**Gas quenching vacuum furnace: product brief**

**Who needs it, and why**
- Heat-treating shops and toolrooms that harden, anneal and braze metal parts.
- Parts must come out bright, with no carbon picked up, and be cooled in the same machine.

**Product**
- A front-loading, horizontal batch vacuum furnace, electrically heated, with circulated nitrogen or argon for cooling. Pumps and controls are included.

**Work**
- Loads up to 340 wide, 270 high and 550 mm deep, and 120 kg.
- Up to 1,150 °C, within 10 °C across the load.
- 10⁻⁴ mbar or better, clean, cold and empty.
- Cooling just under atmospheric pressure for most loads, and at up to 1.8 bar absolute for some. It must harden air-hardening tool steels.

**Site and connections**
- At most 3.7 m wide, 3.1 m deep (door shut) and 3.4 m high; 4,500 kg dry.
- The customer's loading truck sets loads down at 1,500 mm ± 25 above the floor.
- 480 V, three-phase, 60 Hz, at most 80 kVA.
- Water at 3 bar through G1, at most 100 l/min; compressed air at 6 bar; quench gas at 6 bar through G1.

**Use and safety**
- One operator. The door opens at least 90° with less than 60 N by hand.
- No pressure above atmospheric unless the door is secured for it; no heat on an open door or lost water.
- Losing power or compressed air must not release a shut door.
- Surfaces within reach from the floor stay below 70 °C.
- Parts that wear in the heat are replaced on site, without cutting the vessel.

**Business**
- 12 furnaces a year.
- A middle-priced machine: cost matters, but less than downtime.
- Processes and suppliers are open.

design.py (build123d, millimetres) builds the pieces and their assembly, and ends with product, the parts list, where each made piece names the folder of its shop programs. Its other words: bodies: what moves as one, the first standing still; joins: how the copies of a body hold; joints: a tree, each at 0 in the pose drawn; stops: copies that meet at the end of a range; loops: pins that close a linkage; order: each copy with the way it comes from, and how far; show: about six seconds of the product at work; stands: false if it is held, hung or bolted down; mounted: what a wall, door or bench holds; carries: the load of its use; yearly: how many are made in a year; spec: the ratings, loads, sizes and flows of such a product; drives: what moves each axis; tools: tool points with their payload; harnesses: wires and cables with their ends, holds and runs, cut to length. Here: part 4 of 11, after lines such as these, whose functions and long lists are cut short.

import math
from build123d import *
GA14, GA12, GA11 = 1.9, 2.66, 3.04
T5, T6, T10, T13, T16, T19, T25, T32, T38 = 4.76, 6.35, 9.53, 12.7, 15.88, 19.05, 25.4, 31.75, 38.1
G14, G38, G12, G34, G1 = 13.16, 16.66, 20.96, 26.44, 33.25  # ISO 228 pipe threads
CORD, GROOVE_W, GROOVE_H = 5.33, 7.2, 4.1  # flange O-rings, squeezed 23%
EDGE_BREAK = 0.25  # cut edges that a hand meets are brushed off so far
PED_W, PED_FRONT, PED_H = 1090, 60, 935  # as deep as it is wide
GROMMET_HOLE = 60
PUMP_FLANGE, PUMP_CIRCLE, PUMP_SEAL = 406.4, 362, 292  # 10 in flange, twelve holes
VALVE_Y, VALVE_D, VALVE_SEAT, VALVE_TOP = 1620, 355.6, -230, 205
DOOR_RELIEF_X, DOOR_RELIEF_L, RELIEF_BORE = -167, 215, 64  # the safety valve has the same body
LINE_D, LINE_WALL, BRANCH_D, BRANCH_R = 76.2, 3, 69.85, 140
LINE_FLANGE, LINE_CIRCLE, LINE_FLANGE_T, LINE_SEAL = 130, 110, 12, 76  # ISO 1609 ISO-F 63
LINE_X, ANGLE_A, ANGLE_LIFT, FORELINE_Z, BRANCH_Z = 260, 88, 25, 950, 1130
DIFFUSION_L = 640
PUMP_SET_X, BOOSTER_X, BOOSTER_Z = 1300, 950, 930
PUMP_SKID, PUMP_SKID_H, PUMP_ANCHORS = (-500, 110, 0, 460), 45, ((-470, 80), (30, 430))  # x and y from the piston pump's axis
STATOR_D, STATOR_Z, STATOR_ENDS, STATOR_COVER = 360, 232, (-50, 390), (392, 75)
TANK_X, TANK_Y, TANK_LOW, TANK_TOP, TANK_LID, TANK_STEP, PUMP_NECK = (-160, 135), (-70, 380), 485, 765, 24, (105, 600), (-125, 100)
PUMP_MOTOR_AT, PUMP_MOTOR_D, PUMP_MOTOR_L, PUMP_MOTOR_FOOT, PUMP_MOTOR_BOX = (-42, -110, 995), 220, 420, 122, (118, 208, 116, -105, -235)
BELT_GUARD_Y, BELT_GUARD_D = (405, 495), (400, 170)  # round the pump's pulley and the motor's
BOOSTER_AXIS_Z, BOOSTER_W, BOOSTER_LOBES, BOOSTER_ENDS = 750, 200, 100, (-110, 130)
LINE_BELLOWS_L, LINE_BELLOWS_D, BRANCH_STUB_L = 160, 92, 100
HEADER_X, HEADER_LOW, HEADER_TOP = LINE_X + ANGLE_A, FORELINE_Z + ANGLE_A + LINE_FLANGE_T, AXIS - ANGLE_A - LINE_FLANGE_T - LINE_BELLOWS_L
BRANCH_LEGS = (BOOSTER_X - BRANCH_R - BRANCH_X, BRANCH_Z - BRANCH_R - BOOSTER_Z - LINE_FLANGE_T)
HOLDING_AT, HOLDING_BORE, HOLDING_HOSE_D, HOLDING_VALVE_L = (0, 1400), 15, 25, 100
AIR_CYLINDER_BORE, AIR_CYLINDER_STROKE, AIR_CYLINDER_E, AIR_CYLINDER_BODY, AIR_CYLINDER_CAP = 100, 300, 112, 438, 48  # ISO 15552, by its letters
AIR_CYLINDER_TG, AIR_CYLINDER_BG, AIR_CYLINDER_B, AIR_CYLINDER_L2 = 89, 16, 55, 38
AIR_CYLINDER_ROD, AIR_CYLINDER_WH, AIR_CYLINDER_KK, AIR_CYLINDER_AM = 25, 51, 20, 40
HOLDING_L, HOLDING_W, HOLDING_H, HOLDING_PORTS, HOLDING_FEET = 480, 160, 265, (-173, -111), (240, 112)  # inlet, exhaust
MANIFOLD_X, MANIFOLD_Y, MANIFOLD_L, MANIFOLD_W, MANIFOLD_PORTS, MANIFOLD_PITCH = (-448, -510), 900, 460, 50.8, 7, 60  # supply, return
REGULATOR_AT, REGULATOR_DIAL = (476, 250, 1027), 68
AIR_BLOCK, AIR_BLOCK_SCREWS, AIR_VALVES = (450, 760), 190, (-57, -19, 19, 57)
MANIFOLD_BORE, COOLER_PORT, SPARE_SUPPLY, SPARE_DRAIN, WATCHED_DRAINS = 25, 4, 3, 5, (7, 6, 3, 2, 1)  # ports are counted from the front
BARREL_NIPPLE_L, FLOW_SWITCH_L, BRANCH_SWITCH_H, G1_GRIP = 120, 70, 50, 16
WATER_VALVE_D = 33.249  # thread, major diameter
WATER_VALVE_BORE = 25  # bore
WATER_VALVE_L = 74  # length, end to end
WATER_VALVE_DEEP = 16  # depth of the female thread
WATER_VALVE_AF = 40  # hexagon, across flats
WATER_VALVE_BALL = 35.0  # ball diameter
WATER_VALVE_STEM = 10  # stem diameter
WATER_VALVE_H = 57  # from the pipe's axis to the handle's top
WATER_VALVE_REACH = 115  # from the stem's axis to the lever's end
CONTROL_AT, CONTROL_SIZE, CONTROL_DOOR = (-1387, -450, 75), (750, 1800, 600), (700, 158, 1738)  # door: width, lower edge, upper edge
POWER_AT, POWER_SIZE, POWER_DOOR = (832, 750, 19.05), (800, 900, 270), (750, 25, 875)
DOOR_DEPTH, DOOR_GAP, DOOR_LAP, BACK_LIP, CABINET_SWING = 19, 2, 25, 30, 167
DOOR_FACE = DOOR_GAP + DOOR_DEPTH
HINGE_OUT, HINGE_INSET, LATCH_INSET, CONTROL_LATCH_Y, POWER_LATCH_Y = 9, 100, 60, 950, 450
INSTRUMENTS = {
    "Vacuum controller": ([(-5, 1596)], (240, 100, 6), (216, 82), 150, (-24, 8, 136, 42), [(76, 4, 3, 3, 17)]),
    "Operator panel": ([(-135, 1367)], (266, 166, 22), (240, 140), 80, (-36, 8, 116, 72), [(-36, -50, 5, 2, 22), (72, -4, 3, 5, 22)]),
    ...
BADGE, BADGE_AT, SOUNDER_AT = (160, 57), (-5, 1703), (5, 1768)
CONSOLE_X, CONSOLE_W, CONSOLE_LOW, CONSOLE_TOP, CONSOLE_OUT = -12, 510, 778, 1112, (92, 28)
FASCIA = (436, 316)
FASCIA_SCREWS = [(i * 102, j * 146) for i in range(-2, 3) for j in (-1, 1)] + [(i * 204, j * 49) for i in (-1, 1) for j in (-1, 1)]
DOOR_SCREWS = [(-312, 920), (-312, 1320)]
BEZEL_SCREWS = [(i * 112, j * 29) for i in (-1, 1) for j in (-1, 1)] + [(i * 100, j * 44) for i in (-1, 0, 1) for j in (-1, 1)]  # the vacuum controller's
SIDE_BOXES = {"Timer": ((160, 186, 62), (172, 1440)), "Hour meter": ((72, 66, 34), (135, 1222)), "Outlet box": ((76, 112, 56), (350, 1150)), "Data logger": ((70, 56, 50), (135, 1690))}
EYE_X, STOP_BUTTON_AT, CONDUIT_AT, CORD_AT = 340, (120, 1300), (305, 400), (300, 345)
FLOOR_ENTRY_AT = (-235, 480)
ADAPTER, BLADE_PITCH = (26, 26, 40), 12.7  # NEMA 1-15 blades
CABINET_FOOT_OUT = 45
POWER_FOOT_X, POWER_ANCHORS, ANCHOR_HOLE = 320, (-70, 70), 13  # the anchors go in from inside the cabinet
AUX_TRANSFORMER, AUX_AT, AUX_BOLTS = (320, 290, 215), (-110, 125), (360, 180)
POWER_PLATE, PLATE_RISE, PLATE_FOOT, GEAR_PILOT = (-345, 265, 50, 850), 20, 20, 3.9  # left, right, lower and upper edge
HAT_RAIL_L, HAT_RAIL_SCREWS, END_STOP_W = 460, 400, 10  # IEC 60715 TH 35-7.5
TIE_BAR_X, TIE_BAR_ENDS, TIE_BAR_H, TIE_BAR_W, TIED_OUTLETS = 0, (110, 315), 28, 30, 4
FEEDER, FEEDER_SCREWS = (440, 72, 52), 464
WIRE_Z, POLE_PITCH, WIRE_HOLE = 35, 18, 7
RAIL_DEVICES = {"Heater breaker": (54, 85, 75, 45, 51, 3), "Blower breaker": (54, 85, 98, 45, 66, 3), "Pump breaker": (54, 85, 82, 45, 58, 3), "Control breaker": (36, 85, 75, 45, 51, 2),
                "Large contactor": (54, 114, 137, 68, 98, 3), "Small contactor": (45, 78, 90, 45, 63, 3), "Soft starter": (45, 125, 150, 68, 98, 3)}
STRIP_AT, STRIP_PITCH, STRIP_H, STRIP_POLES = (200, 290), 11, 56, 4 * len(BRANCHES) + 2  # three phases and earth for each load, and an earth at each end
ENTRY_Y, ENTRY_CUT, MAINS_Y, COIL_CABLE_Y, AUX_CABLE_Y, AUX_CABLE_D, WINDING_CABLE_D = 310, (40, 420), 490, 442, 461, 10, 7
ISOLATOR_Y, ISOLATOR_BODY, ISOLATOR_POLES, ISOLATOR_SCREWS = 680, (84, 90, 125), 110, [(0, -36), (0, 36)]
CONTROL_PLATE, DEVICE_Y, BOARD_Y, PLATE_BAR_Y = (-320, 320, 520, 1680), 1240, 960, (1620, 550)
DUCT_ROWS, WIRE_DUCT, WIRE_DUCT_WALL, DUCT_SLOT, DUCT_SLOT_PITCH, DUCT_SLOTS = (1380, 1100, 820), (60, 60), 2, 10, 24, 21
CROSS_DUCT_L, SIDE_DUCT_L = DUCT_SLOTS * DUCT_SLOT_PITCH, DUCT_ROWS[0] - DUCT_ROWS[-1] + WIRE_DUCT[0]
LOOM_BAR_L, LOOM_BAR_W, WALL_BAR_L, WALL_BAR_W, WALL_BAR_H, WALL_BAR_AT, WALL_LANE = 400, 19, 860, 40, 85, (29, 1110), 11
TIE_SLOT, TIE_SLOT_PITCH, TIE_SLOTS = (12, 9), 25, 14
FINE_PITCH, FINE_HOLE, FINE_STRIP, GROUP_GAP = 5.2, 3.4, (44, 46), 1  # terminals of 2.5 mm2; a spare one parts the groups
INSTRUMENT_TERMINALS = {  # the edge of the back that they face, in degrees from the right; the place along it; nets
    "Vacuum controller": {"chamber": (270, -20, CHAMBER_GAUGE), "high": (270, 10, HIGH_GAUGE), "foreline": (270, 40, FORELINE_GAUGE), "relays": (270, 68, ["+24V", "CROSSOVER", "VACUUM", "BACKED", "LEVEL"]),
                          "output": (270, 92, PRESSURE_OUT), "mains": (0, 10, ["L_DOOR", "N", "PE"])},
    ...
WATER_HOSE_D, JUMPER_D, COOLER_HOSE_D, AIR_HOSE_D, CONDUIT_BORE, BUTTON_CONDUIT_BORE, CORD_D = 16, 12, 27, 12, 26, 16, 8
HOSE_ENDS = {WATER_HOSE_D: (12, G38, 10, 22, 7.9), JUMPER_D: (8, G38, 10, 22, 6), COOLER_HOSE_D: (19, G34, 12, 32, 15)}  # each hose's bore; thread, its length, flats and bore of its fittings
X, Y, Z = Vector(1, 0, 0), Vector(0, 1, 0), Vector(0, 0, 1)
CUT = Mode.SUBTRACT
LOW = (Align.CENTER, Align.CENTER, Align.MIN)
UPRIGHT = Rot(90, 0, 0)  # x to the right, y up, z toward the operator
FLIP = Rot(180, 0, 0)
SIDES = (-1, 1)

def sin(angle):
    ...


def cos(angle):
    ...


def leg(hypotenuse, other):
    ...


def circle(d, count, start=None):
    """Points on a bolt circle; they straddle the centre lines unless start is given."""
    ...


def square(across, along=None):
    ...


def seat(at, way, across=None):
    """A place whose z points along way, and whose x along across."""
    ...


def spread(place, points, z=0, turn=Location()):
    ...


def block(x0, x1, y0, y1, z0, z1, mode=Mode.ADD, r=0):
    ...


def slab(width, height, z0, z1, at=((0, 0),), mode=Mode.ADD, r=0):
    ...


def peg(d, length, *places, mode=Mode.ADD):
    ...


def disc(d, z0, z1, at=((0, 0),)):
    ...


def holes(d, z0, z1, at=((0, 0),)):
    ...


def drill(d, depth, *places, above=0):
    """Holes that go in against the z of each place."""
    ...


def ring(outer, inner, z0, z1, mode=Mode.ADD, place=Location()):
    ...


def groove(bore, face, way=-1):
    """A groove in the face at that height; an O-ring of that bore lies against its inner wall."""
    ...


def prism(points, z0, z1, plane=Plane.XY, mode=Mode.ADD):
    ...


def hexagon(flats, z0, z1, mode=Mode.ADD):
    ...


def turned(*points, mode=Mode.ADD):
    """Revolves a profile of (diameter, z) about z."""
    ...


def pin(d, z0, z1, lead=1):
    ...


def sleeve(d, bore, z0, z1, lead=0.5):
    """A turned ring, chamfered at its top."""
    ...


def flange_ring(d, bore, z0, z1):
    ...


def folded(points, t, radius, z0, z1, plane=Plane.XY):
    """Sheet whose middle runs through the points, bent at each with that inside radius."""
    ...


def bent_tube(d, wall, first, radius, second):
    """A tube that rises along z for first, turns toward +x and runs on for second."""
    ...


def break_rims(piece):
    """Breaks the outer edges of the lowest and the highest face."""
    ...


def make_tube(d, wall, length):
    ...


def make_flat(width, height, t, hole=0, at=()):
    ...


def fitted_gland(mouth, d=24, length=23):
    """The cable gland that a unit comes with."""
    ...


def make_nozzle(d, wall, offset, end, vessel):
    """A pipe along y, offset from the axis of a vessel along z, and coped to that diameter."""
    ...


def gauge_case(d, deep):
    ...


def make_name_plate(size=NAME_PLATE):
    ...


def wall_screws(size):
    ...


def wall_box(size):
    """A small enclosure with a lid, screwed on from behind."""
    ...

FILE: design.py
def make_valve_cylinder():
    back = AIR_CYLINDER_CAP - AIR_CYLINDER_BODY
    with BuildPart() as body:
        slab(AIR_CYLINDER_E, AIR_CYLINDER_E, -AIR_CYLINDER_CAP, 0, r=11)
        slab(AIR_CYLINDER_E - 3, AIR_CYLINDER_E - 3, back, -AIR_CYLINDER_CAP, r=13)
        slab(AIR_CYLINDER_E, AIR_CYLINDER_E, -AIR_CYLINDER_BODY, back, r=11)
        disc(AIR_CYLINDER_B, -AIR_CYLINDER_BODY - 4, AIR_CYLINDER_L2)
        x, face = STROKE_SWITCH_ENTRY.position.X, (AIR_CYLINDER_E - 3) / 2
        for z in (back + 40, -AIR_CYLINDER_CAP - 40):  # reed switches, open and shut
            block(x - 5, x + 5, face, face + 8, z, z + 30)
        block(x - 2, x + 2, face, face + 4, back + 40, -AIR_CYLINDER_CAP - 40)
        fitted_gland(STROKE_SWITCH_ENTRY, 12, STROKE_SWITCH_ENTRY.position.Y - face)
        holes(AIR_CYLINDER_BORE, back, -AIR_CYLINDER_CAP)
        holes(AIR_CYLINDER_ROD + 0.2, -AIR_CYLINDER_CAP, AIR_CYLINDER_L2)
        holes(10, -AIR_CYLINDER_BG, 0, square(AIR_CYLINDER_TG))
        holes(10, back - AIR_CYLINDER_CAP / 2, -AIR_CYLINDER_CAP / 2, [(0, 40)])
        drill(G14, 16, *VALVE_CYLINDER_PORTS)  # bushed down from G1/2, so that it runs slowly
    return body.part


def make_valve_cylinder_rod():
    back, front = AIR_CYLINDER_CAP - AIR_CYLINDER_BODY, -AIR_CYLINDER_CAP - AIR_CYLINDER_STROKE
    with BuildPart() as rod:
        disc(AIR_CYLINDER_BORE - 0.2, back, front)
        disc(AIR_CYLINDER_ROD, front, AIR_CYLINDER_WH)
        disc(AIR_CYLINDER_KK, AIR_CYLINDER_WH, AIR_CYLINDER_WH + AIR_CYLINDER_AM)
    return rod.part


def relief_body():
    turned((0, 70), (RELIEF_BORE, 70), (RELIEF_BORE, 0), (LINE_D, 0), (LINE_D, 50), (110, 60), (110, 140), (60, 150), (60, DOOR_RELIEF_L), (0, DOOR_RELIEF_L))
    peg(70, 90, seat((0, 0, 105), X))  # outlet
    drill(62, 35, seat((90, 0, 105), X))


def make_door_relief():
    """It lets the gas out at 0.05 bar, which the clamps can hold. Its coil keeps it shut only while all four door bolts are in."""
    with BuildPart() as valve:
        relief_body()
        fitted_gland(DOOR_RELIEF_ENTRY, 12)
    return valve.part


def make_safety_valve():
    """Nothing can block it, and it passes 1.1 kg/s: twice what a backfill valve that sticks open lets in from a line of 6 bar."""
    with BuildPart() as valve:
        relief_body()
    return valve.part


def make_roughing_stub():
    return make_nozzle(LINE_D, LINE_WALL, 0, LINE_X - LINE_FLANGE_T, VALVE_D - 2 * T6)


def make_line_flange():
    with BuildPart() as flange:
        flange_ring(LINE_FLANGE, 64, 0, LINE_FLANGE_T)
        holes(9, 0, LINE_FLANGE_T, LINE_BOLTS)
    return flange.part


def make_roughing_header():
    return make_tube(LINE_D, LINE_WALL, HEADER_TOP - HEADER_LOW)


def make_roughing_tee():
    with BuildPart() as header:
        add(make_roughing_header())
        peg(BRANCH_D - 2 * LINE_WALL, LINE_D, seat((0, 0, BRANCH_Z - HEADER_LOW), Y), mode=CUT)
    return header.part


def make_branch_stub():
    return make_nozzle(BRANCH_D, LINE_WALL, 0, BRANCH_STUB_L, LINE_D)


def make_line_bellows():
    crests = [point for k in range(8) for point in ((LINE_D, 33 + 12 * k), (LINE_BELLOWS_D, 35 + 12 * k), (LINE_BELLOWS_D, 41 + 12 * k), (LINE_D, 43 + 12 * k))]
    with BuildPart() as bellows:
        turned((64, 0), (LINE_D, 0), *crests, (LINE_D, LINE_BELLOWS_L), (64, LINE_BELLOWS_L))
    return bellows.part


def make_roughing_branch():
    with BuildPart() as branch:
        bent_tube(BRANCH_D, LINE_WALL, BRANCH_LEGS[0], BRANCH_R, BRANCH_LEGS[1])
    return branch.part


def line_port(place):
    """The tapped, grooved ISO-F 63 face of a bought unit."""
    peg(LINE_FLANGE, 14, place * FLIP)
    ring(LINE_SEAL + 2 * GROOVE_W, LINE_SEAL, -GROOVE_H, 0, CUT, place)
    drill(8, 14, *spread(place, LINE_BOLTS))


def make_angle_valve():
    with BuildPart() as valve:
        turned((0, 14), (76, 14), (76, 28), (96, 28), (96, 150), (104, 150), (104, 250), (96, 258), (0, 258))
        peg(70, ANGLE_A - 14, seat((0, 0, ANGLE_A), X))
        for port in ANGLE_PORTS:
            line_port(port)
        turned((0, 0), (64, 0), (64, 38), (88, 38), (88, 140), (16.1, 140), (16.1, 178), (63, 178), (63, 195 + ANGLE_LIFT), (0, 195 + ANGLE_LIFT), mode=CUT)
        drill(62, ANGLE_A, ANGLE_PORTS[1])
        drill(G14, 14, PILOT_PORT)
    return valve.part


def make_angle_poppet():
    with BuildPart() as poppet:
        turned((0, 38), (78, 38), (78, 48), (16, 48), (16, 180), (62.9, 180), (62.9, 195), (0, 195))
    return poppet.part


def make_diffusion_pump():
    with BuildPart() as pump:
        coils = [p for k in range(8) for p in ((266, -90 - 36 * k), (286, -94 - 36 * k), (286, -102 - 36 * k), (266, -106 - 36 * k))]
        turned((0, 0), (PUMP_FLANGE, 0), (PUMP_FLANGE, -20), (266, -20), *coils, (266, 90 - DIFFUSION_L), (300, 90 - DIFFUSION_L), (300, -DIFFUSION_L), (0, -DIFFUSION_L))
        peg(LINE_D, LINE_X, FORELINE_PORT * FLIP)
        peg(LINE_FLANGE, LINE_FLANGE_T, FORELINE_PORT * FLIP)
        peg(19, 60, *[p * FLIP for p in DIFFUSION_NIPPLES])
        drill(HOSE_ENDS[WATER_HOSE_D][-1], 30, *DIFFUSION_NIPPLES)
        block(-40, 40, -200, -140, 5 - DIFFUSION_L, 75 - DIFFUSION_L)  # the heater's terminal box
        fitted_gland(HEATER_ENTRY)
        fitted_gland(THERMOSTAT_ENTRY, 12)
        peg(32, 62, HOLDING_PORT * FLIP)
        peg(32, 30, FORELINE_GAUGE_PORT * FLIP)
        drill(G12, 16, HOLDING_PORT, FORELINE_GAUGE_PORT)
        drill(HOLDING_BORE, 70, HOLDING_PORT, FORELINE_GAUGE_PORT)
        holes(260, 60 - DIFFUSION_L, 0)
        drill(64, LINE_X, FORELINE_PORT)
        turned((0, 60 - DIFFUSION_L), (170, 60 - DIFFUSION_L), (170, -370), (205, -385), (120, -320), (120, -240), (160, -255), (64, -190), (64, -90), (104, -105), (0, -45))  # jet stack
        groove(PUMP_SEAL, 0)
        holes(22, -20, 0, PUMP_BOLTS)
        drill(9, LINE_FLANGE_T, *spread(FORELINE_PORT, LINE_BOLTS))
    return pump.part


def casting(corners, r, ends, edge):
    """A body whose outline, seen from the front, has round corners; it runs along y, and its end faces are rounded off."""
    with BuildPart(mode=Mode.PRIVATE) as body:
        with BuildSketch(Plane.XZ.offset(-ends[1])) as outline:
            Polygon(*corners, align=None)
            fillet(outline.vertices(), r)
        extrude(amount=ends[1] - ends[0], dir=-Y)
        fillet(body.faces().filter_by(Plane.XZ).edges(), edge)
    add(body.part)


def drum_cover(d, length, edge, crown, place):
    """A round cover with a low crown, on that place."""
    with BuildPart(mode=Mode.PRIVATE) as cover:
        with BuildSketch(Plane.XZ) as section:
            with BuildLine():
                Polyline((0, length), (0, 0), (d / 2, 0), (d / 2, length - crown))
                TangentArc((0, length), (d / 2, length - crown), tangent=X)
            make_face()
            fillet(section.vertices().sort_by_distance((d / 2, length - crown, 0))[0], edge)
        revolve(axis=Axis.Z)
    add(place * cover.part)


def make_piston_pump():
    """A round stator under a cast oil tank; the motor stands on a hinged plate above it, and drives by belts at the back."""
    (left, right), (front, back), (x0, x1, y0, y1), (step_x, step_z) = TANK_X, TANK_Y, PUMP_SKID, TANK_STEP
    motor_x, _, motor_z = PUMP_MOTOR_AT
    plate, lid = motor_z - PUMP_MOTOR_FOOT, TANK_TOP + TANK_LID
    with BuildPart() as pump:
        for y in (y0, y1 - 60):  # skid
            block(x0, x1, y, y + 60, 0, PUMP_SKID_H, r=8)
        block(x0 + 50, x1 - 50, y0, y1, PUMP_SKID_H - 12, PUMP_SKID_H)
        holes(14, 0, PUMP_SKID_H, [(x, y) for x in PUMP_ANCHORS[0] for y in PUMP_ANCHORS[1]])
        for y in (y0 + 10, y1 - 110):  # feet
            prism([(-150, PUMP_SKID_H), (55, PUMP_SKID_H), (120, STATOR_Z - 60), (-120, STATOR_Z - 60)], -y - 40, -y, Plane.XZ)
        stator = seat((0, STATOR_ENDS[0], STATOR_Z), Y)
        peg(STATOR_D, STATOR_ENDS[1] - STATOR_ENDS[0], stator)
        peg(STATOR_COVER[0] - 8, 18, *[stator * Pos(0, 0, z) for z in (0, 211, 422)])  # flanges
        drum_cover(*STATOR_COVER, 22, 12, stator * FLIP)
        casting([(PUMP_NECK[0], STATOR_Z), (PUMP_NECK[1], STATOR_Z), (PUMP_NECK[1], TANK_LOW + 40), (PUMP_NECK[0], TANK_LOW + 40)], 25, (front + 25, back - 25), 20)
        casting([(left + 30, TANK_LOW), (step_x, TANK_LOW), (step_x, step_z - 40), (right - 5, step_z + 20), (right - 5, TANK_TOP + 20), (left + 5, TANK_TOP + 20), (left + 5, step_z + 20), (left + 30, step_z - 40)],
                28, TANK_Y, 20)
        with BuildSketch(Plane.XY.offset(TANK_TOP)):
            with Locations(((left + right) / 2, (front + back) / 2)):
                RectangleRounded(right - left + 4, back - front + 12, 28)
        extrude(amount=TANK_LID)
        fillet(pump.faces().sort_by(Axis.Z)[-1].edges(), 7)
        for x in (left + 20, right - 20):
            for y in (front + 16, (front + back) / 2, back - 16):
                prism([(x + u, y + v) for u, v in circle(19, 6)], lid, lid + 7)  # the lid's bolts
        sight = seat((right - 6, 40, 690), X)
        peg(56, 12, sight)
        drill(38, 4, sight * Pos(0, 0, 12))  # oil level glass
        peg(26, 36, seat((step_x - 2, 150, TANK_LOW + 35), X))  # drain cock
        disc(54, lid, lid + 60, [(left + 45, back - 70)])  # exhaust
        holes(44, lid, lid + 60, [(left + 45, back - 70)])
        block(motor_x - 100, motor_x + 130, 10, 270, plate - 12, plate, r=12)  # motor plate, hinged at the left and jacked at the right
        peg(24, 260, seat((motor_x - 80, 10, plate - 22), Y))
        for y in (30, 250):
            block(motor_x - 100, motor_x - 60, y - 8, y + 8, lid, plate - 16)
            disc(16, lid, plate + 25, [(motor_x + 108, y)])
            prism([(motor_x + 108 + u, y + v) for u, v in circle(27, 6)], plate - 25, plate + 13)
        with BuildSketch(Plane.XZ.offset(-BELT_GUARD_Y[1])) as guard:
            ends = [Vector(0, STATOR_Z + 15), Vector(motor_x, motor_z)]
            with Locations(Pos(ends[0]) * Rot(0, 0, 90 + math.degrees(math.atan2(-motor_x, (ends[1] - ends[0]).Y)))):
                span, (big, small) = (ends[1] - ends[0]).length, (d / 2 for d in BELT_GUARD_D)
                lean = Vector((big - small) / span, leg(span, big - small) / span)
                Circle(big)
                Polygon(*[(x + r * lean.X, s * r * lean.Y) for x, r, s in ((0, big, -1), (span, small, -1), (span, small, 1), (0, big, 1))], align=None)
            with Locations(ends[1]):
                Circle(small)
        extrude(guard.sketch, BELT_GUARD_Y[1] - BELT_GUARD_Y[0], dir=-Y)
        fillet(pump.faces().sort_by(Axis.Y)[-1].edges(), 18)
        peg(140, BELT_GUARD_Y[0] - STATOR_ENDS[1], seat((0, STATOR_ENDS[1], STATOR_Z), Y))  # bearing housing
    return pump.part


def finned_frame(d, z0, z1, fins=24):
    with BuildSketch(Plane.XY.offset(z0)) as section:
        Circle(d / 2 - 16)
        with PolarLocations(d / 2 - 12, fins):
            Rectangle(18, 4)
    extrude(section.sketch, z1 - z0)


def make_pump_motor():
    x0, x1, high, front, back = PUMP_MOTOR_BOX
    with BuildPart() as motor:
        drum_cover(PUMP_MOTOR_D, 120, 26, 6, Pos(0, 0, -120))  # fan cowl
        for d in (44, 76, 108, 140, 172):
            with BuildSketch(Plane.XY.offset(-12)) as slots:
                Circle(d / 2 + 4.5)
                Circle(d / 2 - 4.5, mode=CUT)
                for turn in (45, -45):
                    Rectangle(PUMP_MOTOR_D, 6, rotation=turn, mode=CUT)
            extrude(slots.sketch, 13, mode=CUT)
        finned_frame(PUMP_MOTOR_D, 40 - PUMP_MOTOR_L, -120)
        drum_cover(PUMP_MOTOR_D - 16, 40, 14, 14, Pos(0, 0, 40 - PUMP_MOTOR_L) * FLIP)  # end shield
        disc(34, PUMP_MOTOR_AT[1] - BELT_GUARD_Y[0], 5 - PUMP_MOTOR_L)  # shaft
        for z in (-185, -355):  # feet
            prism([(-92, -PUMP_MOTOR_FOOT), (92, -PUMP_MOTOR_FOOT), (92, 14 - PUMP_MOTOR_FOOT), (55, -60), (-55, -60), (-92, 14 - PUMP_MOTOR_FOOT)], z, z + 45)
        peg(70, x0 - 80, seat((85, 0, (front + back) / 2), X))
        for start, end, more in ((x0, x1 - 14, 0), (x1 - 14, x1, 8)):  # terminal box and its lid
            with BuildSketch(Plane.YZ.offset(start)) as box:
                with Locations((0, (front + back) / 2)):
                    RectangleRounded(high + more, front - back + more, 16)
            extrude(box.sketch, end - start)
        fillet(motor.faces().sort_by(Axis.X)[-1].edges(), 7)
        fitted_gland(PUMP_MOTOR_ENTRY)
    return motor.part


def make_booster():
    """A Roots blower with its two lobes side by side, ribbed, with its gear case in front and its motor behind."""
    x, z, (front, back) = BOOSTER_X - PUMP_SET_X, BOOSTER_AXIS_Z, BOOSTER_ENDS
    with BuildPart() as booster:
        ribs = [(y, y + 8, 20) for y in range(front + 36, back - 30, 32)]
        for y0, y1, more in ((front - 75, front, -10), (front, back, 0), (front, front + 16, 30), (back - 16, back, 30), *ribs):
            with BuildSketch(Plane.XZ.offset(-y1)) as section:
                with Locations((x, z)):
                    SlotCenterToCenter(BOOSTER_LOBES, BOOSTER_W + more)
            extrude(section.sketch, y1 - y0, dir=-Y)
            if more < 0:
                fillet(booster.faces().sort_by(Axis.Y)[0].edges(), 35)
        with BuildPart(mode=Mode.PRIVATE) as drive:
            turned((0, 0), (150, 0), (150, 56), (200, 56), (200, 70), (0, 70))
            finned_frame(190, 70, 290, 20)
            drum_cover(190, 100, 22, 5, Pos(0, 0, 290))
        add(seat((x, back, z), Y) * drive.part)
        block(x - 150, x - 70, 260, 360, z - 50, z + 50, r=12)  # terminal box
        fitted_gland(BOOSTER_ENTRY)
        disc(90, z - 130, BOOSTER_Z - 14, [(x, 0)])
        disc(LINE_FLANGE, z - 150, z - 126, [(x, 0)])
        with BuildPart(mode=Mode.PRIVATE) as duct:
            bent_tube(76.2, 3, 60, 100, PUMP_NECK[0] - x - 100)
        add(seat((x, 0, z - 150), -Z, X) * duct.part)
        for s in SIDES:  # stand
            disc(50, PUMP_SKID_H, z - 80, [(x + s * 70, back - 30)])
        line_port(BOOSTER_PORT)
        drill(64, 150, BOOSTER_PORT)
    return booster.part


def make_holding_pump():
    with BuildPart() as pump:
        block(-HOLDING_L / 2, 0, -0.45 * HOLDING_W, 0.45 * HOLDING_W, 14, HOLDING_H - 30)  # oil box
        fillet(pump.edges().filter_by(Axis.X), 10)
        drill(32, 3, seat((-HOLDING_L / 2, 0, 106), -X))  # sight glass
        slab(HOLDING_FEET[0] + 30, HOLDING_W, 0, 14)
        holes(9, 0, 14, square(*HOLDING_FEET))
        with Locations(*[(x, 0, HOLDING_H) for x in HOLDING_PORTS]):
            add(make_holding_pump_port())
        add(make_holding_pump_motor())
    return pump.part


def make_holding_pump_port():
    with BuildPart() as port:
        sleeve(HOLDING_HOSE_D + 2, HOLDING_BORE, -30, 0, 2)
    return port.part


def make_holding_valve():
    """It is open while the foreline valve is shut, so that the diffusion pump is never without a backing pump."""
    with BuildPart() as valve:
        disc(G12, -14, 0)
        hexagon(36, 0, HOLDING_VALVE_L - 30)
        sleeve(HOLDING_HOSE_D + 2, HOLDING_BORE, HOLDING_VALVE_L - 30, HOLDING_VALVE_L, 2)
        peg(32, 58, HOLDING_VALVE_ENTRY * FLIP)  # coil
        holes(HOLDING_BORE, -14, HOLDING_VALVE_L)
    return valve.part


def make_holding_pump_motor():
    with BuildPart() as motor:
        peg(136, HOLDING_L / 2, seat((0, 0, 88), X))
        chamfer(motor.edges().group_by(Axis.X)[-1], 6)
        block(43, 149, -44, 44, 148, 193)  # terminal box
        fitted_gland(HOLDING_ENTRY)
    return motor.part


# ---- Water and air
def make_water_manifold():
    with BuildPart() as manifold:
        slab(MANIFOLD_W, MANIFOLD_L, 0, MANIFOLD_W)
        drill(MANIFOLD_BORE, MANIFOLD_L - MANIFOLD_BORE, MANIFOLD_MOUTH)
        drill(G1, 22, MANIFOLD_MOUTH)
        holes(G38, MANIFOLD_W / 2, MANIFOLD_W, SMALL_PORTS)
        holes(G34, MANIFOLD_W / 2, MANIFOLD_W, [MANIFOLD_HOLES[COOLER_PORT - 1]])
    return manifold.part


def make_barrel_nipple():
    return make_tube(G1, (G1 - WATER_VALVE_BORE) / 2, BARREL_NIPPLE_L)


def make_water_valve_body():
    with BuildPart() as body:
        with Locations(Rotation(0, 90, 0)):
            Cylinder(WATER_VALVE_BALL / 2 + 2.5, WATER_VALVE_L - 2 * WATER_VALVE_DEEP - 1)
        chamfer(body.edges().filter_by(GeomType.CIRCLE), 1.5)
        for side in (-1, 1):
            with BuildSketch(Plane.YZ.offset(side * WATER_VALVE_L / 2)):
                RegularPolygon(WATER_VALVE_AF / 2, 6, major_radius=False)
            extrude(amount=-side * (WATER_VALVE_DEEP + 1))
        Cylinder(WATER_VALVE_STEM / 2 + 3.5, 0.66 * WATER_VALVE_H, align=(Align.CENTER, Align.CENTER, Align.MIN))  # the stem's neck
        with Locations(Rotation(0, 90, 0)):
            Cylinder(WATER_VALVE_BORE / 2, WATER_VALVE_L, mode=Mode.SUBTRACT)
        with Locations(*[Location((side * (WATER_VALVE_L - WATER_VALVE_DEEP) / 2, 0, 0), (0, 90, 0)) for side in (-1, 1)]):
            Cylinder(WATER_VALVE_D / 2, WATER_VALVE_DEEP, mode=Mode.SUBTRACT)
        Sphere(WATER_VALVE_BALL / 2 + 0.15, mode=Mode.SUBTRACT)
        Cylinder(WATER_VALVE_STEM / 2 + 0.1, WATER_VALVE_H, align=(Align.CENTER, Align.CENTER, Align.MIN), mode=Mode.SUBTRACT)
    return body.part


def make_water_valve_handle():
    low, thick, wide = 0.66 * WATER_VALVE_H + 0.3, 0.05 * WATER_VALVE_H + 0.5, 1.6 * WATER_VALVE_STEM + 3
    with BuildPart() as handle:
        Sphere(WATER_VALVE_BALL / 2)
        Cylinder(WATER_VALVE_STEM / 2, low + 2 * thick + 2, align=(Align.CENTER, Align.CENTER, Align.MIN))
        with Locations(Rotation(0, 90, 0)):
            Cylinder(WATER_VALVE_BORE / 2, WATER_VALVE_L, mode=Mode.SUBTRACT)
        with BuildSketch(Plane.XZ):  # the lever from the side: a cranked strip
            with BuildLine():
                lever = Polyline((-wide / 2, low + thick / 2), (wide * 0.7, low + thick / 2), (wide * 0.7 + 0.3 * WATER_VALVE_H, WATER_VALVE_H - thick), (WATER_VALVE_REACH - 1, WATER_VALVE_H - thick))
            trace(lever, thick)
        extrude(amount=wide / 2, both=True)
        with BuildSketch(Plane.YZ.offset(wide * 0.7 + 0.36 * WATER_VALVE_H)):  # the plastic sleeve
            with Locations((0, WATER_VALVE_H - thick)):
                RectangleRounded(wide + 3, 2 * thick, 0.9 * thick)
        extrude(amount=WATER_VALVE_REACH - wide * 0.7 - 0.36 * WATER_VALVE_H)
        with BuildSketch(Plane.XY.offset(low + thick)):  # the nut
            RegularPolygon(0.8 * WATER_VALVE_STEM, 6, major_radius=False)
        extrude(amount=0.55 * WATER_VALVE_STEM)
    return handle.part


def make_flow_switch():
    with BuildPart() as switch:
        disc(G1, -G1_GRIP, 0)
        hexagon(41, 0, FLOW_SWITCH_L)
        block(-15, 15, 20, 48, 32, 62, r=3)  # reed contact
        for entry in FLOW_SWITCH_ENTRIES:
            fitted_gland(entry, 12, 10)
        holes(WATER_VALVE_BORE, -G1_GRIP, FLOW_SWITCH_L)
        holes(G1, FLOW_SWITCH_L - G1_GRIP, FLOW_SWITCH_L)
        block(-6, 6, -8, 13, 41, 42)  # paddle
    return switch.part


def make_branch_switch():
    with BuildPart() as switch:
        disc(G38, -10, 0)
        slab(26, 26, 0, BRANCH_SWITCH_H, r=4)
        block(-30, -12, -12, 12, 10, 40, r=2)  # reed contact
        peg(12, 20, seat((0, 0, 20), X))  # throttle screw
        for entry in BRANCH_SWITCH_ENTRIES:
            fitted_gland(entry, 10, 6)
        holes(10, -10, BRANCH_SWITCH_H)
        holes(G38, BRANCH_SWITCH_H - 12, BRANCH_SWITCH_H)
    return switch.part


def make_regulator_bracket():
    with BuildPart() as bracket:
        block(-25.4, 25.4, PED_H - REGULATOR_AT[2], 40, -T6, 0)
        holes(5.5, -T6, 0, REGULATOR_SCREWS)
    return bracket.part


def make_air_regulator():
    with BuildPart() as regulator:
        slab(56, 64, 0, 60, r=6)
        peg(42, 62, seat((0, 32, 30), Y))  # bonnet and knob
        peg(40, 52, seat((0, -32, 30), -Y))  # filter bowl
        holes(G14, 46, 60)
        holes(5, 0, 10, REGULATOR_SCREWS)
        drill(G14, 14, *REGULATOR_PORTS)
    return regulator.part


def make_air_gauge():
    with BuildPart() as gauge:
        gauge_case(REGULATOR_DIAL, 26)
        hexagon(17, -35, -13)
        disc(G14, -46, -35)
    return gauge.part


def make_air_valve_block():
    with BuildPart() as valves:
        slab(60, AIR_BLOCK_SCREWS + 20, 0, 6)
        slab(60, AIR_BLOCK_SCREWS - 24, 6, 36)
        slab(56, 30, 36, 90, [(0, y) for y in AIR_VALVES], r=3)
        slab(22, 13, 52, 86, [(38, y) for y in (AIR_VALVES[0] - 7.5, AIR_VALVES[0] + 7.5, *AIR_VALVES[1:])], r=2)  # coils; the clamps' valve has two
        fitted_gland(AIR_BLOCK_ENTRY, 14)
        drill(G14, 14, *AIR_BLOCK_PORTS)
        holes(6.6, 0, 6, [(0, s * AIR_BLOCK_SCREWS / 2) for s in SIDES])
    return valves.part


# ---- Cabinets
def door_middle(door):
    return (door[1] + door[2]) / 2


def back_screws(size):
    wide, high, _ = size
    rows = round(high / 450)
    return [(s * (wide - BACK_LIP) / 2, 60 + k * (high - 120) / rows) for s in SIDES for k in range(rows + 1)]


def on_side(depth, height, side=1):
    return seat((side * CONTROL_SIZE[0] / 2, height, -depth), X * side, Z * -side)


def cabinet_shell(size, door):
    """Front and sides in one sheet, with lips for the back."""
    wide, high, deep = size
    half, back = (wide - GA14) / 2, deep - GA14 / 2
    side = [(wide / 2 - BACK_LIP, -back), (half, -back), (half, -GA14 / 2)]
    folded(side + [(-x, z) for x, z in reversed(side)], GA14, 2, GA14 - high, -GA14, Plane.XZ)
    slab(door[0] - 2 * DOOR_LAP, door[2] - door[1] - 2 * DOOR_LAP, -GA14, 0, [(0, door_middle(door))], CUT, 6)
    holes(3.9, -deep, GA14 - deep, back_screws(size))


def make_control_shell():
    with BuildPart() as shell:
        cabinet_shell(CONTROL_SIZE, CONTROL_DOOR)
        holes(22.3, -GA14, 0, [SOUNDER_AT])
        drill(22.3, GA14, STOP_BUTTON)
        drill(5.5, GA14, *[p for size, at in SIDE_BOXES.values() for p in spread(on_side(*at), wall_screws(size))])
    return shell.part


def make_power_shell():
    with BuildPart() as shell:
        cabinet_shell(POWER_SIZE, POWER_DOOR)
        with BuildSketch(Plane(CABLE_ENTRY)):
            RectangleRounded(*ENTRY_CUT, 8)
        extrude(amount=-GA14, mode=CUT)
        drill(22.3, GA14, ISOLATOR)
        drill(5.5, GA14, *spread(ISOLATOR, ISOLATOR_SCREWS))
    return shell.part


def make_cabinet_end(size, *openings):
    """A top or bottom sheet; y runs back from the front."""
    with BuildPart() as end:
        block(-size[0] / 2, size[0] / 2, 0, size[2], 0, GA14, r=2 + GA14)
        for d, at in openings:
            holes(d, 0, GA14, at)
        break_rims(end)
    return end.part


def make_control_top():
    return make_cabinet_end(CONTROL_SIZE, (13, EYES), (40.5, [CONDUIT_AT]), (16.5, [CORD_AT]))


def make_control_bottom():
    return make_cabinet_end(CONTROL_SIZE, (GROMMET_HOLE, [FLOOR_ENTRY_AT]))


def make_power_top():
    return make_cabinet_end(POWER_SIZE, (9, AUX_HOLES), (30, [(AUX_AT[0] + entry.position.X, AUX_AT[1]) for entry in AUX_ENTRIES]))


def make_power_bottom():
    return make_cabinet_end(POWER_SIZE, (ANCHOR_HOLE, [(s * POWER_FOOT_X, POWER_SIZE[2] / 2 + y) for s in SIDES for y in POWER_ANCHORS]))


def make_cabinet_back(size):
    with BuildPart() as back:
        slab(size[0] - 8, size[1] - 8, -GA14, 0, [(0, size[1] / 2)], r=3)
        holes(5.5, -GA14, 0, back_screws(size))
        break_rims(back)
    return back.part


def make_control_back():
    return make_cabinet_back(CONTROL_SIZE)


def make_power_back():
    return make_cabinet_back(POWER_SIZE)


def make_control_foot(brushed=True):
    high = CONTROL_AT[2]
    with BuildPart() as foot:
        folded([(-40, high - T5 / 2), (-T5 / 2, high - T5 / 2), (-T5 / 2, T5 / 2), (CABINET_FOOT_OUT, T5 / 2)], T5, 5, -CONTROL_SIZE[2] / 2, CONTROL_SIZE[2] / 2, Plane.XZ)
        holes(12, 0, T5, [(28, s * 250) for s in SIDES])  # anchors
        if brushed:
            ends, lips = foot.faces().filter_by(Plane.XZ), foot.edges().filter_by(Axis.Y).group_by(Axis.X)
            chamfer(ends.edges() + lips[0] + lips[-1], EDGE_BREAK)
    return foot.part


def make_power_foot():
    return make_flat(POWER_SIZE[2] - 20, 50.8, T19, ANCHOR_HOLE, [(x, 0) for x in POWER_ANCHORS])


def door_pan(door, latch_y):
    wide, low, top = door
    face, corner = DOOR_FACE - GA14 / 2, 2 + GA14
    half, y0, y1 = (wide - GA14) / 2, low + GA14 / 2, top - GA14 / 2
    folded([(-half, DOOR_GAP), (-half, face), (half, face), (half, DOOR_GAP)], GA14, 2, corner - top, -low - corner, Plane.XZ)
    folded([(y0, DOOR_GAP), (y0, face), (y1, face), (y1, DOOR_GAP)], GA14, 2, corner - wide / 2, wide / 2 - corner, Plane.YZ)
    holes(22.3, 0, DOOR_FACE, [(wide / 2 - LATCH_INSET, latch_y)])


def make_control_door():
    with BuildPart() as door:
        door_pan(CONTROL_DOOR, CONTROL_LATCH_Y)
        for name, (at, _, cut, *_) in INSTRUMENTS.items():
            if name != "Recorder":
                slab(cut[0] + 0.6, cut[1] + 0.6, 0, DOOR_FACE, at, CUT)  # IEC 61554
        slab(300, 260, 0, DOOR_FACE, [(CONSOLE_X, (CONSOLE_LOW + CONSOLE_TOP) / 2)], CUT, 10)
        holes(GEAR_PILOT, 0, DOOR_FACE, DOOR_SCREWS)
    return door.part


def make_power_door(brushed=True):
    with BuildPart() as door:
        door_pan(POWER_DOOR, POWER_LATCH_Y)
        if brushed:
            ends = [edge for edge in door.edges().filter_by(Axis.Z) if edge.length > 2 * GA14]  # of the flanges, at the corners
            chamfer([edge for edge in door.edges().group_by(Axis.Z)[0] if edge.length > 2 * GA14], EDGE_BREAK)
            with BuildSketch(Plane.XY.offset(DOOR_GAP)), Locations(*[(edge.center().X, edge.center().Y) for edge in ends]):
                RegularPolygon(EDGE_BREAK, 4)
            extrude(amount=ends[0].length, mode=CUT)
    return door.part

def make_door_gasket(door):
    wide, high = door[0] - 16, door[2] - door[1] - 16
    with BuildPart() as gasket:
        slab(wide, high, 0, DOOR_FACE - GA14, [(0, door_middle(door))])
        slab(wide - 24, high - 24, 0, DOOR_FACE, [(0, door_middle(door))], CUT)
    return gasket.part


def make_console():
    low, top = CONSOLE_OUT
    with BuildPart() as console:
        folded([(CONSOLE_LOW, 0), (CONSOLE_LOW, low), (CONSOLE_TOP, top), (CONSOLE_TOP, 0)], GA14, 2, GA14 - CONSOLE_W / 2, CONSOLE_W / 2 - GA14, Plane.YZ)
        with BuildSketch(Plane(SLOPE)):
            RectangleRounded(FASCIA[0] - 60, FASCIA[1] - 56, 8)
        extrude(amount=-GA14, mode=CUT)
        drill(3.9, GA14, *spread(SLOPE, FASCIA_SCREWS))
    return console.part


def make_console_cheek():
    low, top = (out + GA14 / 2 for out in CONSOLE_OUT)
    with BuildPart() as cheek:
        prism([(CONSOLE_LOW - GA14 / 2, 0), (CONSOLE_LOW - GA14 / 2, low), (CONSOLE_TOP + GA14 / 2, top), (CONSOLE_TOP + GA14 / 2, 0)], -GA14 / 2, GA14 / 2)
        break_rims(cheek)
    return cheek.part


def make_fascia():
    cut = INSTRUMENTS["Recorder"][2]
    with BuildPart() as fascia:
        slab(*FASCIA, 0, GA11, r=2)
        slab(cut[0] + 0.6, cut[1] + 0.6, 0, GA11, mode=CUT)
        holes(5.5, 0, GA11, FASCIA_SCREWS)
        break_rims(fascia)
    return fascia.part


def instrument_row(name, group):
    """The middle of a group of terminals on an instrument's back."""
    (wide, high), deep = INSTRUMENTS[name][2:4]
    angle, along, _ = INSTRUMENT_TERMINALS[name][group]
    x, y = (along, sin(angle) * (high / 2 - 2)) if angle % 180 else (cos(angle) * (wide / 2 - 2), along)
    return seat((x, y, -deep - 7), (cos(angle), sin(angle), 0), X if angle % 180 else Y)


def make_instrument(name):
    _, (wide, high, proud), cut, deep, (x, y, across, up), pads = INSTRUMENTS[name]
    with BuildPart() as case:
        slab(wide, high, 0, proud, r=4)
        chamfer(case.edges().group_by(Axis.Z)[-1], 2)
        slab(*cut, -deep, 0)
        slab(across, up, proud - 2, proud, [(x, y)], CUT)
        if name == "Vacuum controller":
            disc(7, proud, proud + 2, BEZEL_SCREWS)
            slab(7, 1, proud + 1, proud + 2, BEZEL_SCREWS, CUT)
        for u, v, columns, rows, pitch in pads:
            keys = [(u + (i - (columns - 1) / 2) * pitch, v + (j - (rows - 1) / 2) * pitch) for i in range(columns) for j in range(rows)]
            slab(0.75 * pitch, 0.6 * pitch, proud, proud + 1.5, keys)
        for group, (_, _, nets) in INSTRUMENT_TERMINALS[name].items():
            with Locations(instrument_row(name, group) * FLIP):
                Box(len(nets) * FINE_PITCH + 2, 16, 16, align=LOW)
            screw_terminals(-deep - 10, *poles(instrument_row(name, group), len(nets), FINE_PITCH), d=FINE_HOLE)
    return case.part


def make_display(name):
    x, y, across, up = INSTRUMENTS[name][4]
    proud = INSTRUMENTS[name][1][2]
    with BuildPart() as display:
        slab(across, up, proud - 2, proud - 0.5, [(x, y)])
    return display.part


def make_retainer(name, panel=GA14):
    wide, high = INSTRUMENTS[name][2]
    with BuildPart() as retainer:
        slab(wide + 14, high + 14, -panel - 10, -panel, r=3)
        slab(wide, high, -panel - 10, -panel, mode=CUT)
    return retainer.part


def make_badge():
    return make_name_plate(BADGE)


def make_hinge_pin_half():
    with BuildPart() as half:
        disc(14, -30, 0)
        block(-4, 4, 0, HINGE_OUT, -30, 0)
        block(-7, 15, HINGE_OUT - 1.5, HINGE_OUT, -30, 30)  # leaf
        disc(6, 0, 30.1)
        disc(10, 30.1, 33)
    return half.part


def make_hinge_eye_half():
    with BuildPart() as half:
        disc(14, 0, 30)
        block(0, HINGE_OUT, -4, 4, 0, 30)
        holes(6.1, 0, 30)
    return half.part


def make_latch_body():
    with BuildPart() as body:
        slab(34, 56, 0, 10, r=6)
        disc(22, -18, 0)
        holes(12.1, -18, 10)
        block(-3.1, 12, -12, 3.1, 7, 10, CUT)  # the handle's peg turns a quarter in here
    return body.part


def make_latch_handle():
    with BuildPart() as handle:
        disc(12, -DOOR_FACE - GA14, 10)
        disc(26, 10, 38)
        block(-3, 3, -11, 0, 7.2, 10)
        prism([(-10, 0), (-6, -98), (6, -98), (10, 0)], 28, 38)
        disc(18, -DOOR_FACE - GA14, -18.1)
        holes(6, -DOOR_FACE - GA14, -10)
        ring(18, 16, 37.5, 38, CUT)  # lock cylinder
        slab(1.5, 8, 28, 38, mode=CUT)
    return handle.part


def make_latch_tongue():
    with BuildPart() as tongue:
        block(-12, LATCH_INSET - DOOR_LAP + 14, -10, 10, -4, 0, r=4)
        holes(6.4, -4, 0)
    return tongue.part


def make_sounder():
    with BuildPart() as sounder:
        turned((0, -40), (22, -40), (22, 0), (36, 0), (36, 8), (28, 14), (0, 14))
    return sounder.part


def make_stop_button():
    with BuildPart() as button:
        turned((0, -50), (22, -50), (22, 0), (30, 0), (30, 12), (20, 12), (20, 20), (40, 20), (40, 28), (28, 34), (0, 34))
    return button.part


def make_side_box(name):
    size = SIDE_BOXES[name][0]
    with BuildPart() as box:
        wall_box(size)
        slab(0.55 * size[0], 0.25 * size[1], size[2] - 2, size[2], [(0, s * 0.2 * size[1]) for s in SIDES], CUT, 3)
        for entry in SIDE_ENTRIES[name]:
            fitted_gland(entry, 12, 12)
        if name == "Outlet box":
            slab(1.5, 6.4, size[2] - 19, size[2], square(BLADE_PITCH, 0.4 * size[1]), CUT)  # NEMA 5-15
    return box.part


def make_adapter():
    with BuildPart() as adapter:
        slab(*ADAPTER[:2], 0, ADAPTER[2], r=4)
        slab(1.5, 6.4, -16, 0, [(s * BLADE_PITCH / 2, 0) for s in SIDES])
    return adapter.part


def make_timer():
    size = SIDE_BOXES["Timer"][0]
    with BuildPart() as timer:
        wall_box(size)
        disc(146, size[2], size[2] + 3)
        fitted_gland(*SIDE_ENTRIES["Timer"], 12, 12)
        with BuildSketch(Plane.XY.offset(size[2] + 3)):
            with PolarLocations(62, 12):
                Rectangle(14, 2)
        extrude(amount=-0.6, mode=CUT)
    return timer.part


def make_timer_knob():
    with BuildPart() as knob:
        pin(42, 0, 24, 3)
        block(-3, 3, 0, 68, 0, 4)
    return knob.part


def make_eye_bolt():
    with BuildPart() as eye:
        disc(12, -20, 0)
        disc(30, 0, 8)
        with Locations(Pos(0, 0, 30) * UPRIGHT):
            Torus(21, 6)
    return eye.part


def make_control_transformer():
    wide, deep, high = AUX_TRANSFORMER
    with BuildPart() as case:
        slab(wide, deep, 0, high - 20, r=4)
        slab(wide + 6, deep + 6, high - 20, high, r=5)
        slab(AUX_BOLTS[0] + 26, AUX_BOLTS[1] + 40, 0, 3)
        holes(9, 0, 3, square(*AUX_BOLTS))
        for entry in AUX_ENTRIES:
            fitted_gland(entry)
    return case.part


# ---- Switchgear
def mounting_plate(edges, screws):
    left, right, low, top = edges
    foot, face = GA14 / 2 - PLATE_RISE, -GA14 / 2
    folded([(left - PLATE_FOOT, foot), (left, foot), (left, face), (right, face), (right, foot), (right + PLATE_FOOT, foot)], GA14, 2, -top, -low, Plane.XZ)
    holes(GEAR_PILOT, -GA14, 0, [tuple(place.position)[:2] for place in screws])


def make_power_plate():
    with BuildPart() as plate:
        mounting_plate(POWER_PLATE, GEAR_SCREWS)
    return plate.part


def make_tie_bar():
    (low, top), foot, face = TIE_BAR_ENDS, GA14 / 2, TIE_BAR_H - GA14 / 2
    with BuildPart() as bar:
        folded([(low - PLATE_FOOT, foot), (low, foot), (low, face), (top, face), (top, foot), (top + PLATE_FOOT, foot)], GA14, 2, -TIE_BAR_W / 2, TIE_BAR_W / 2, Plane.YZ)
        slab(12, 5, TIE_BAR_H - GA14, TIE_BAR_H, [(0, STRIP_AT[1] + y + s * 7) for y in (-STRIP_EARTH, *[y - STRIP_PITCH / 2 for y in STRIP_GROUPS[:TIED_OUTLETS]]) for s in SIDES], CUT, 1)
    return bar.part


def make_hat_rail():
    half = [(13.5, 0), (13.5, 6.5), (17.5, 6.5), (17.5, 7.5), (12.5, 7.5), (12.5, 1)]
    with BuildPart() as rail:
        prism(half + [(-y, z) for y, z in reversed(half)], -HAT_RAIL_L / 2, HAT_RAIL_L / 2, Plane.YZ)
        holes(5.2, 0, 1, [(s * HAT_RAIL_SCREWS / 2, 0) for s in SIDES])
    return rail.part


def rail_foot(wide, high, deep):
    """A block whose lips snap behind the flanges of an IEC 60715 rail."""
    slab(wide, high, 2, deep)
    slab(wide, 33.6, 2, 7.5, mode=CUT)
    slab(wide, 35, 6.5, 7.5, mode=CUT)


def screw_terminals(top, *mouths, d=WIRE_HOLE):
    """A wire's hole at each mouth, and the well of its screw."""
    drill(d, 14, *mouths)
    holes(d, top - 5, top, [tuple((mouth * Pos(0, 0, -9)).position)[:2] for mouth in mouths])


def poles(place, count, pitch):
    return [place * Pos((k - (count - 1) / 2) * pitch, 0, 0) for k in range(count)]


def abreast(devices):
    """Each device with its place in a closed row, from the row's middle."""
    widths = [RAIL_DEVICES[name][0] for name in devices]
    return [(name, (sum(widths[:k]) - sum(widths[k + 1:])) / 2) for k, name in enumerate(devices)]


def terminal_row(high, side):
    return seat((0, side * high / 2, WIRE_Z), Y * side, X)


def coil_row(name):
    wide, high, _, _, shoulders, count = RAIL_DEVICES[name]
    return Pos(0, 0, shoulders - 10 - WIRE_Z) * terminal_row(high, 1), wide / count


def make_rail_device(name):
    wide, high, deep, front, shoulders, count = RAIL_DEVICES[name]
    with BuildPart() as device:
        rail_foot(wide, high, shoulders)
        slab(wide - 1, front, shoulders, deep)
        screw_terminals(shoulders, *[pole for side in SIDES for pole in poles(terminal_row(high, side), count, wide / count)])
        if "breaker" in name:
            slab(wide - 10, 7, deep, deep + 9, [(0, 6)])  # toggle
        else:
            slab(12, 16, deep - 3, deep, mode=CUT)  # the armature shows here, or the starter's ramp is set
            drill(FINE_HOLE, 10, *poles(coil_row(name)[0], 2, coil_row(name)[1]))
    return device.part


def make_end_stop():
    with BuildPart() as end_stop:
        rail_foot(END_STOP_W, 48, 18)
        holes(5, 14, 18, [(0, s * 15) for s in SIDES])
    return end_stop.part


def make_terminal_strip():
    with BuildPart() as strip:
        rail_foot(STRIP_POLES * STRIP_PITCH + 2 * END_STOP_W, STRIP_H, 18)  # end clamps
        rail_foot(STRIP_POLES * STRIP_PITCH, STRIP_H, 50)
        screw_terminals(50, *[pole for side in SIDES for pole in poles(terminal_row(STRIP_H, side), STRIP_POLES, STRIP_PITCH)])
        slab(0.6, STRIP_H, 49, 50, [(seam.position.X, 0) for seam in poles(Pos(), STRIP_POLES - 1, STRIP_PITCH)], CUT)
    return strip.part


def make_feeder_block():
    wide, high, deep = FEEDER
    with BuildPart() as feeder:
        slab(wide, high, 0, deep, r=3)
        slab(FEEDER_SCREWS + 16, 20, 0, 4)
        holes(5.2, 0, 4, [(s * FEEDER_SCREWS / 2, 0) for s in SIDES])
        screw_terminals(deep, *[pole for name, x in BREAKER_ROW for pole in poles(Pos(x, 0, 0) * terminal_row(high, -1), RAIL_DEVICES[name][-1], POLE_PITCH)])
        drill(13, 3, *poles(FEEDER_INLET, 3, POLE_PITCH))
    return feeder.part


def make_isolator():
    """It hangs inside the cabinet's side; z = 0 is the sheet's outer face."""
    wide, high, deep = ISOLATOR_BODY
    with BuildPart() as isolator:
        slab(wide, high, -deep, -GA14, r=4)
        holes(5, -14, 0, ISOLATOR_SCREWS)
        holes(12.1, -40, 0)
        drill(13, 3, *[pole for row in ISOLATOR_ROWS for pole in poles(row, 4, POLE_PITCH)])
    return isolator.part


def make_isolator_handle():
    with BuildPart() as handle:
        disc(12, -40, 0.3)
        disc(58, 0.3, 10)
        slab(14, 56, 10, 36, r=5)
        drill(8, 14, seat((7, 16, 22), X))  # for a padlock
    return handle.part


def make_cable_entry():
    wide, high = ENTRY_CUT
    with BuildPart() as entry:
        slab(wide, high, -GA14, 0, r=8)
        for z in (0, -GA14 - 3):
            slab(wide + 8, high + 8, z, z + 3, r=12)
        for d, y in ENTRY_HOLES:
            holes(d + 1, -GA14 - 3, 3, [(0, y - ENTRY_Y)])
    return entry.part


# ---- Control gear
def make_control_plate():
    with BuildPart() as plate:
        mounting_plate(CONTROL_PLATE, CONTROL_SCREWS)
        drill(4, GA14, *BOARD_POSTS)
    return plate.part


def make_bridge(length, wide, high, slots=()):
    """A strip along x on two feet, to which looms are tied."""
    side = [(length / 2 + PLATE_FOOT, GA14 / 2), (length / 2, GA14 / 2), (length / 2, high - GA14 / 2)]
    with BuildPart() as bridge:
        folded(side + [(-x, z) for x, z in reversed(side)], GA14, 2, -wide / 2, wide / 2, Plane.XZ)
        if slots:
            slab(*TIE_SLOT, high - GA14, high, slots, CUT, 1)
    return bridge.part


def make_loom_bar():
    return make_bridge(LOOM_BAR_L, LOOM_BAR_W, TIE_BAR_H, [(slot.position.X, 0) for slot in poles(Pos(), TIE_SLOTS, TIE_SLOT_PITCH)])


def make_wall_bar():
    return make_bridge(WALL_BAR_L, WALL_BAR_W, WALL_BAR_H)


def wire_duct(length):
    """A channel along x, with its cover on."""
    wide, high = WIRE_DUCT
    slab(length, wide, 0, high)
    slab(length, wide - 2 * WIRE_DUCT_WALL, WIRE_DUCT_WALL, high - WIRE_DUCT_WALL, mode=CUT)
    slab(length, 1, high - 6, high - 5, [(0, s * wide / 2) for s in SIDES], CUT)  # the cover's edges


def make_slotted_trunking():
    with BuildPart() as duct:
        wire_duct(CROSS_DUCT_L)
        slab(DUCT_SLOT, WIRE_DUCT[0], 8, WIRE_DUCT[1] - 6, [(slot.position.X, 0) for slot in poles(Pos(), DUCT_SLOTS, DUCT_SLOT_PITCH)], CUT)
    return duct.part


def make_side_trunking():
    wide, high = WIRE_DUCT
    with BuildPart() as duct:
        wire_duct(SIDE_DUCT_L)
        slab(wide, wide, WIRE_DUCT_WALL, high - 6, [(y - DUCT_ROWS[1], wide / 2) for y in DUCT_ROWS], CUT)  # broken out where the others meet it
    return duct.part


def group_places(groups):
    """The middle of each group of poles in a row, from the row's middle."""
    counts = [len(nets) + GROUP_GAP for nets in groups.values()]
    return {name: (sum(counts[:k]) - sum(counts[k + 1:])) / 2 * FINE_PITCH for k, name in enumerate(groups)}


def pole_count(groups):
    return sum(len(nets) + GROUP_GAP for nets in groups.values()) - GROUP_GAP
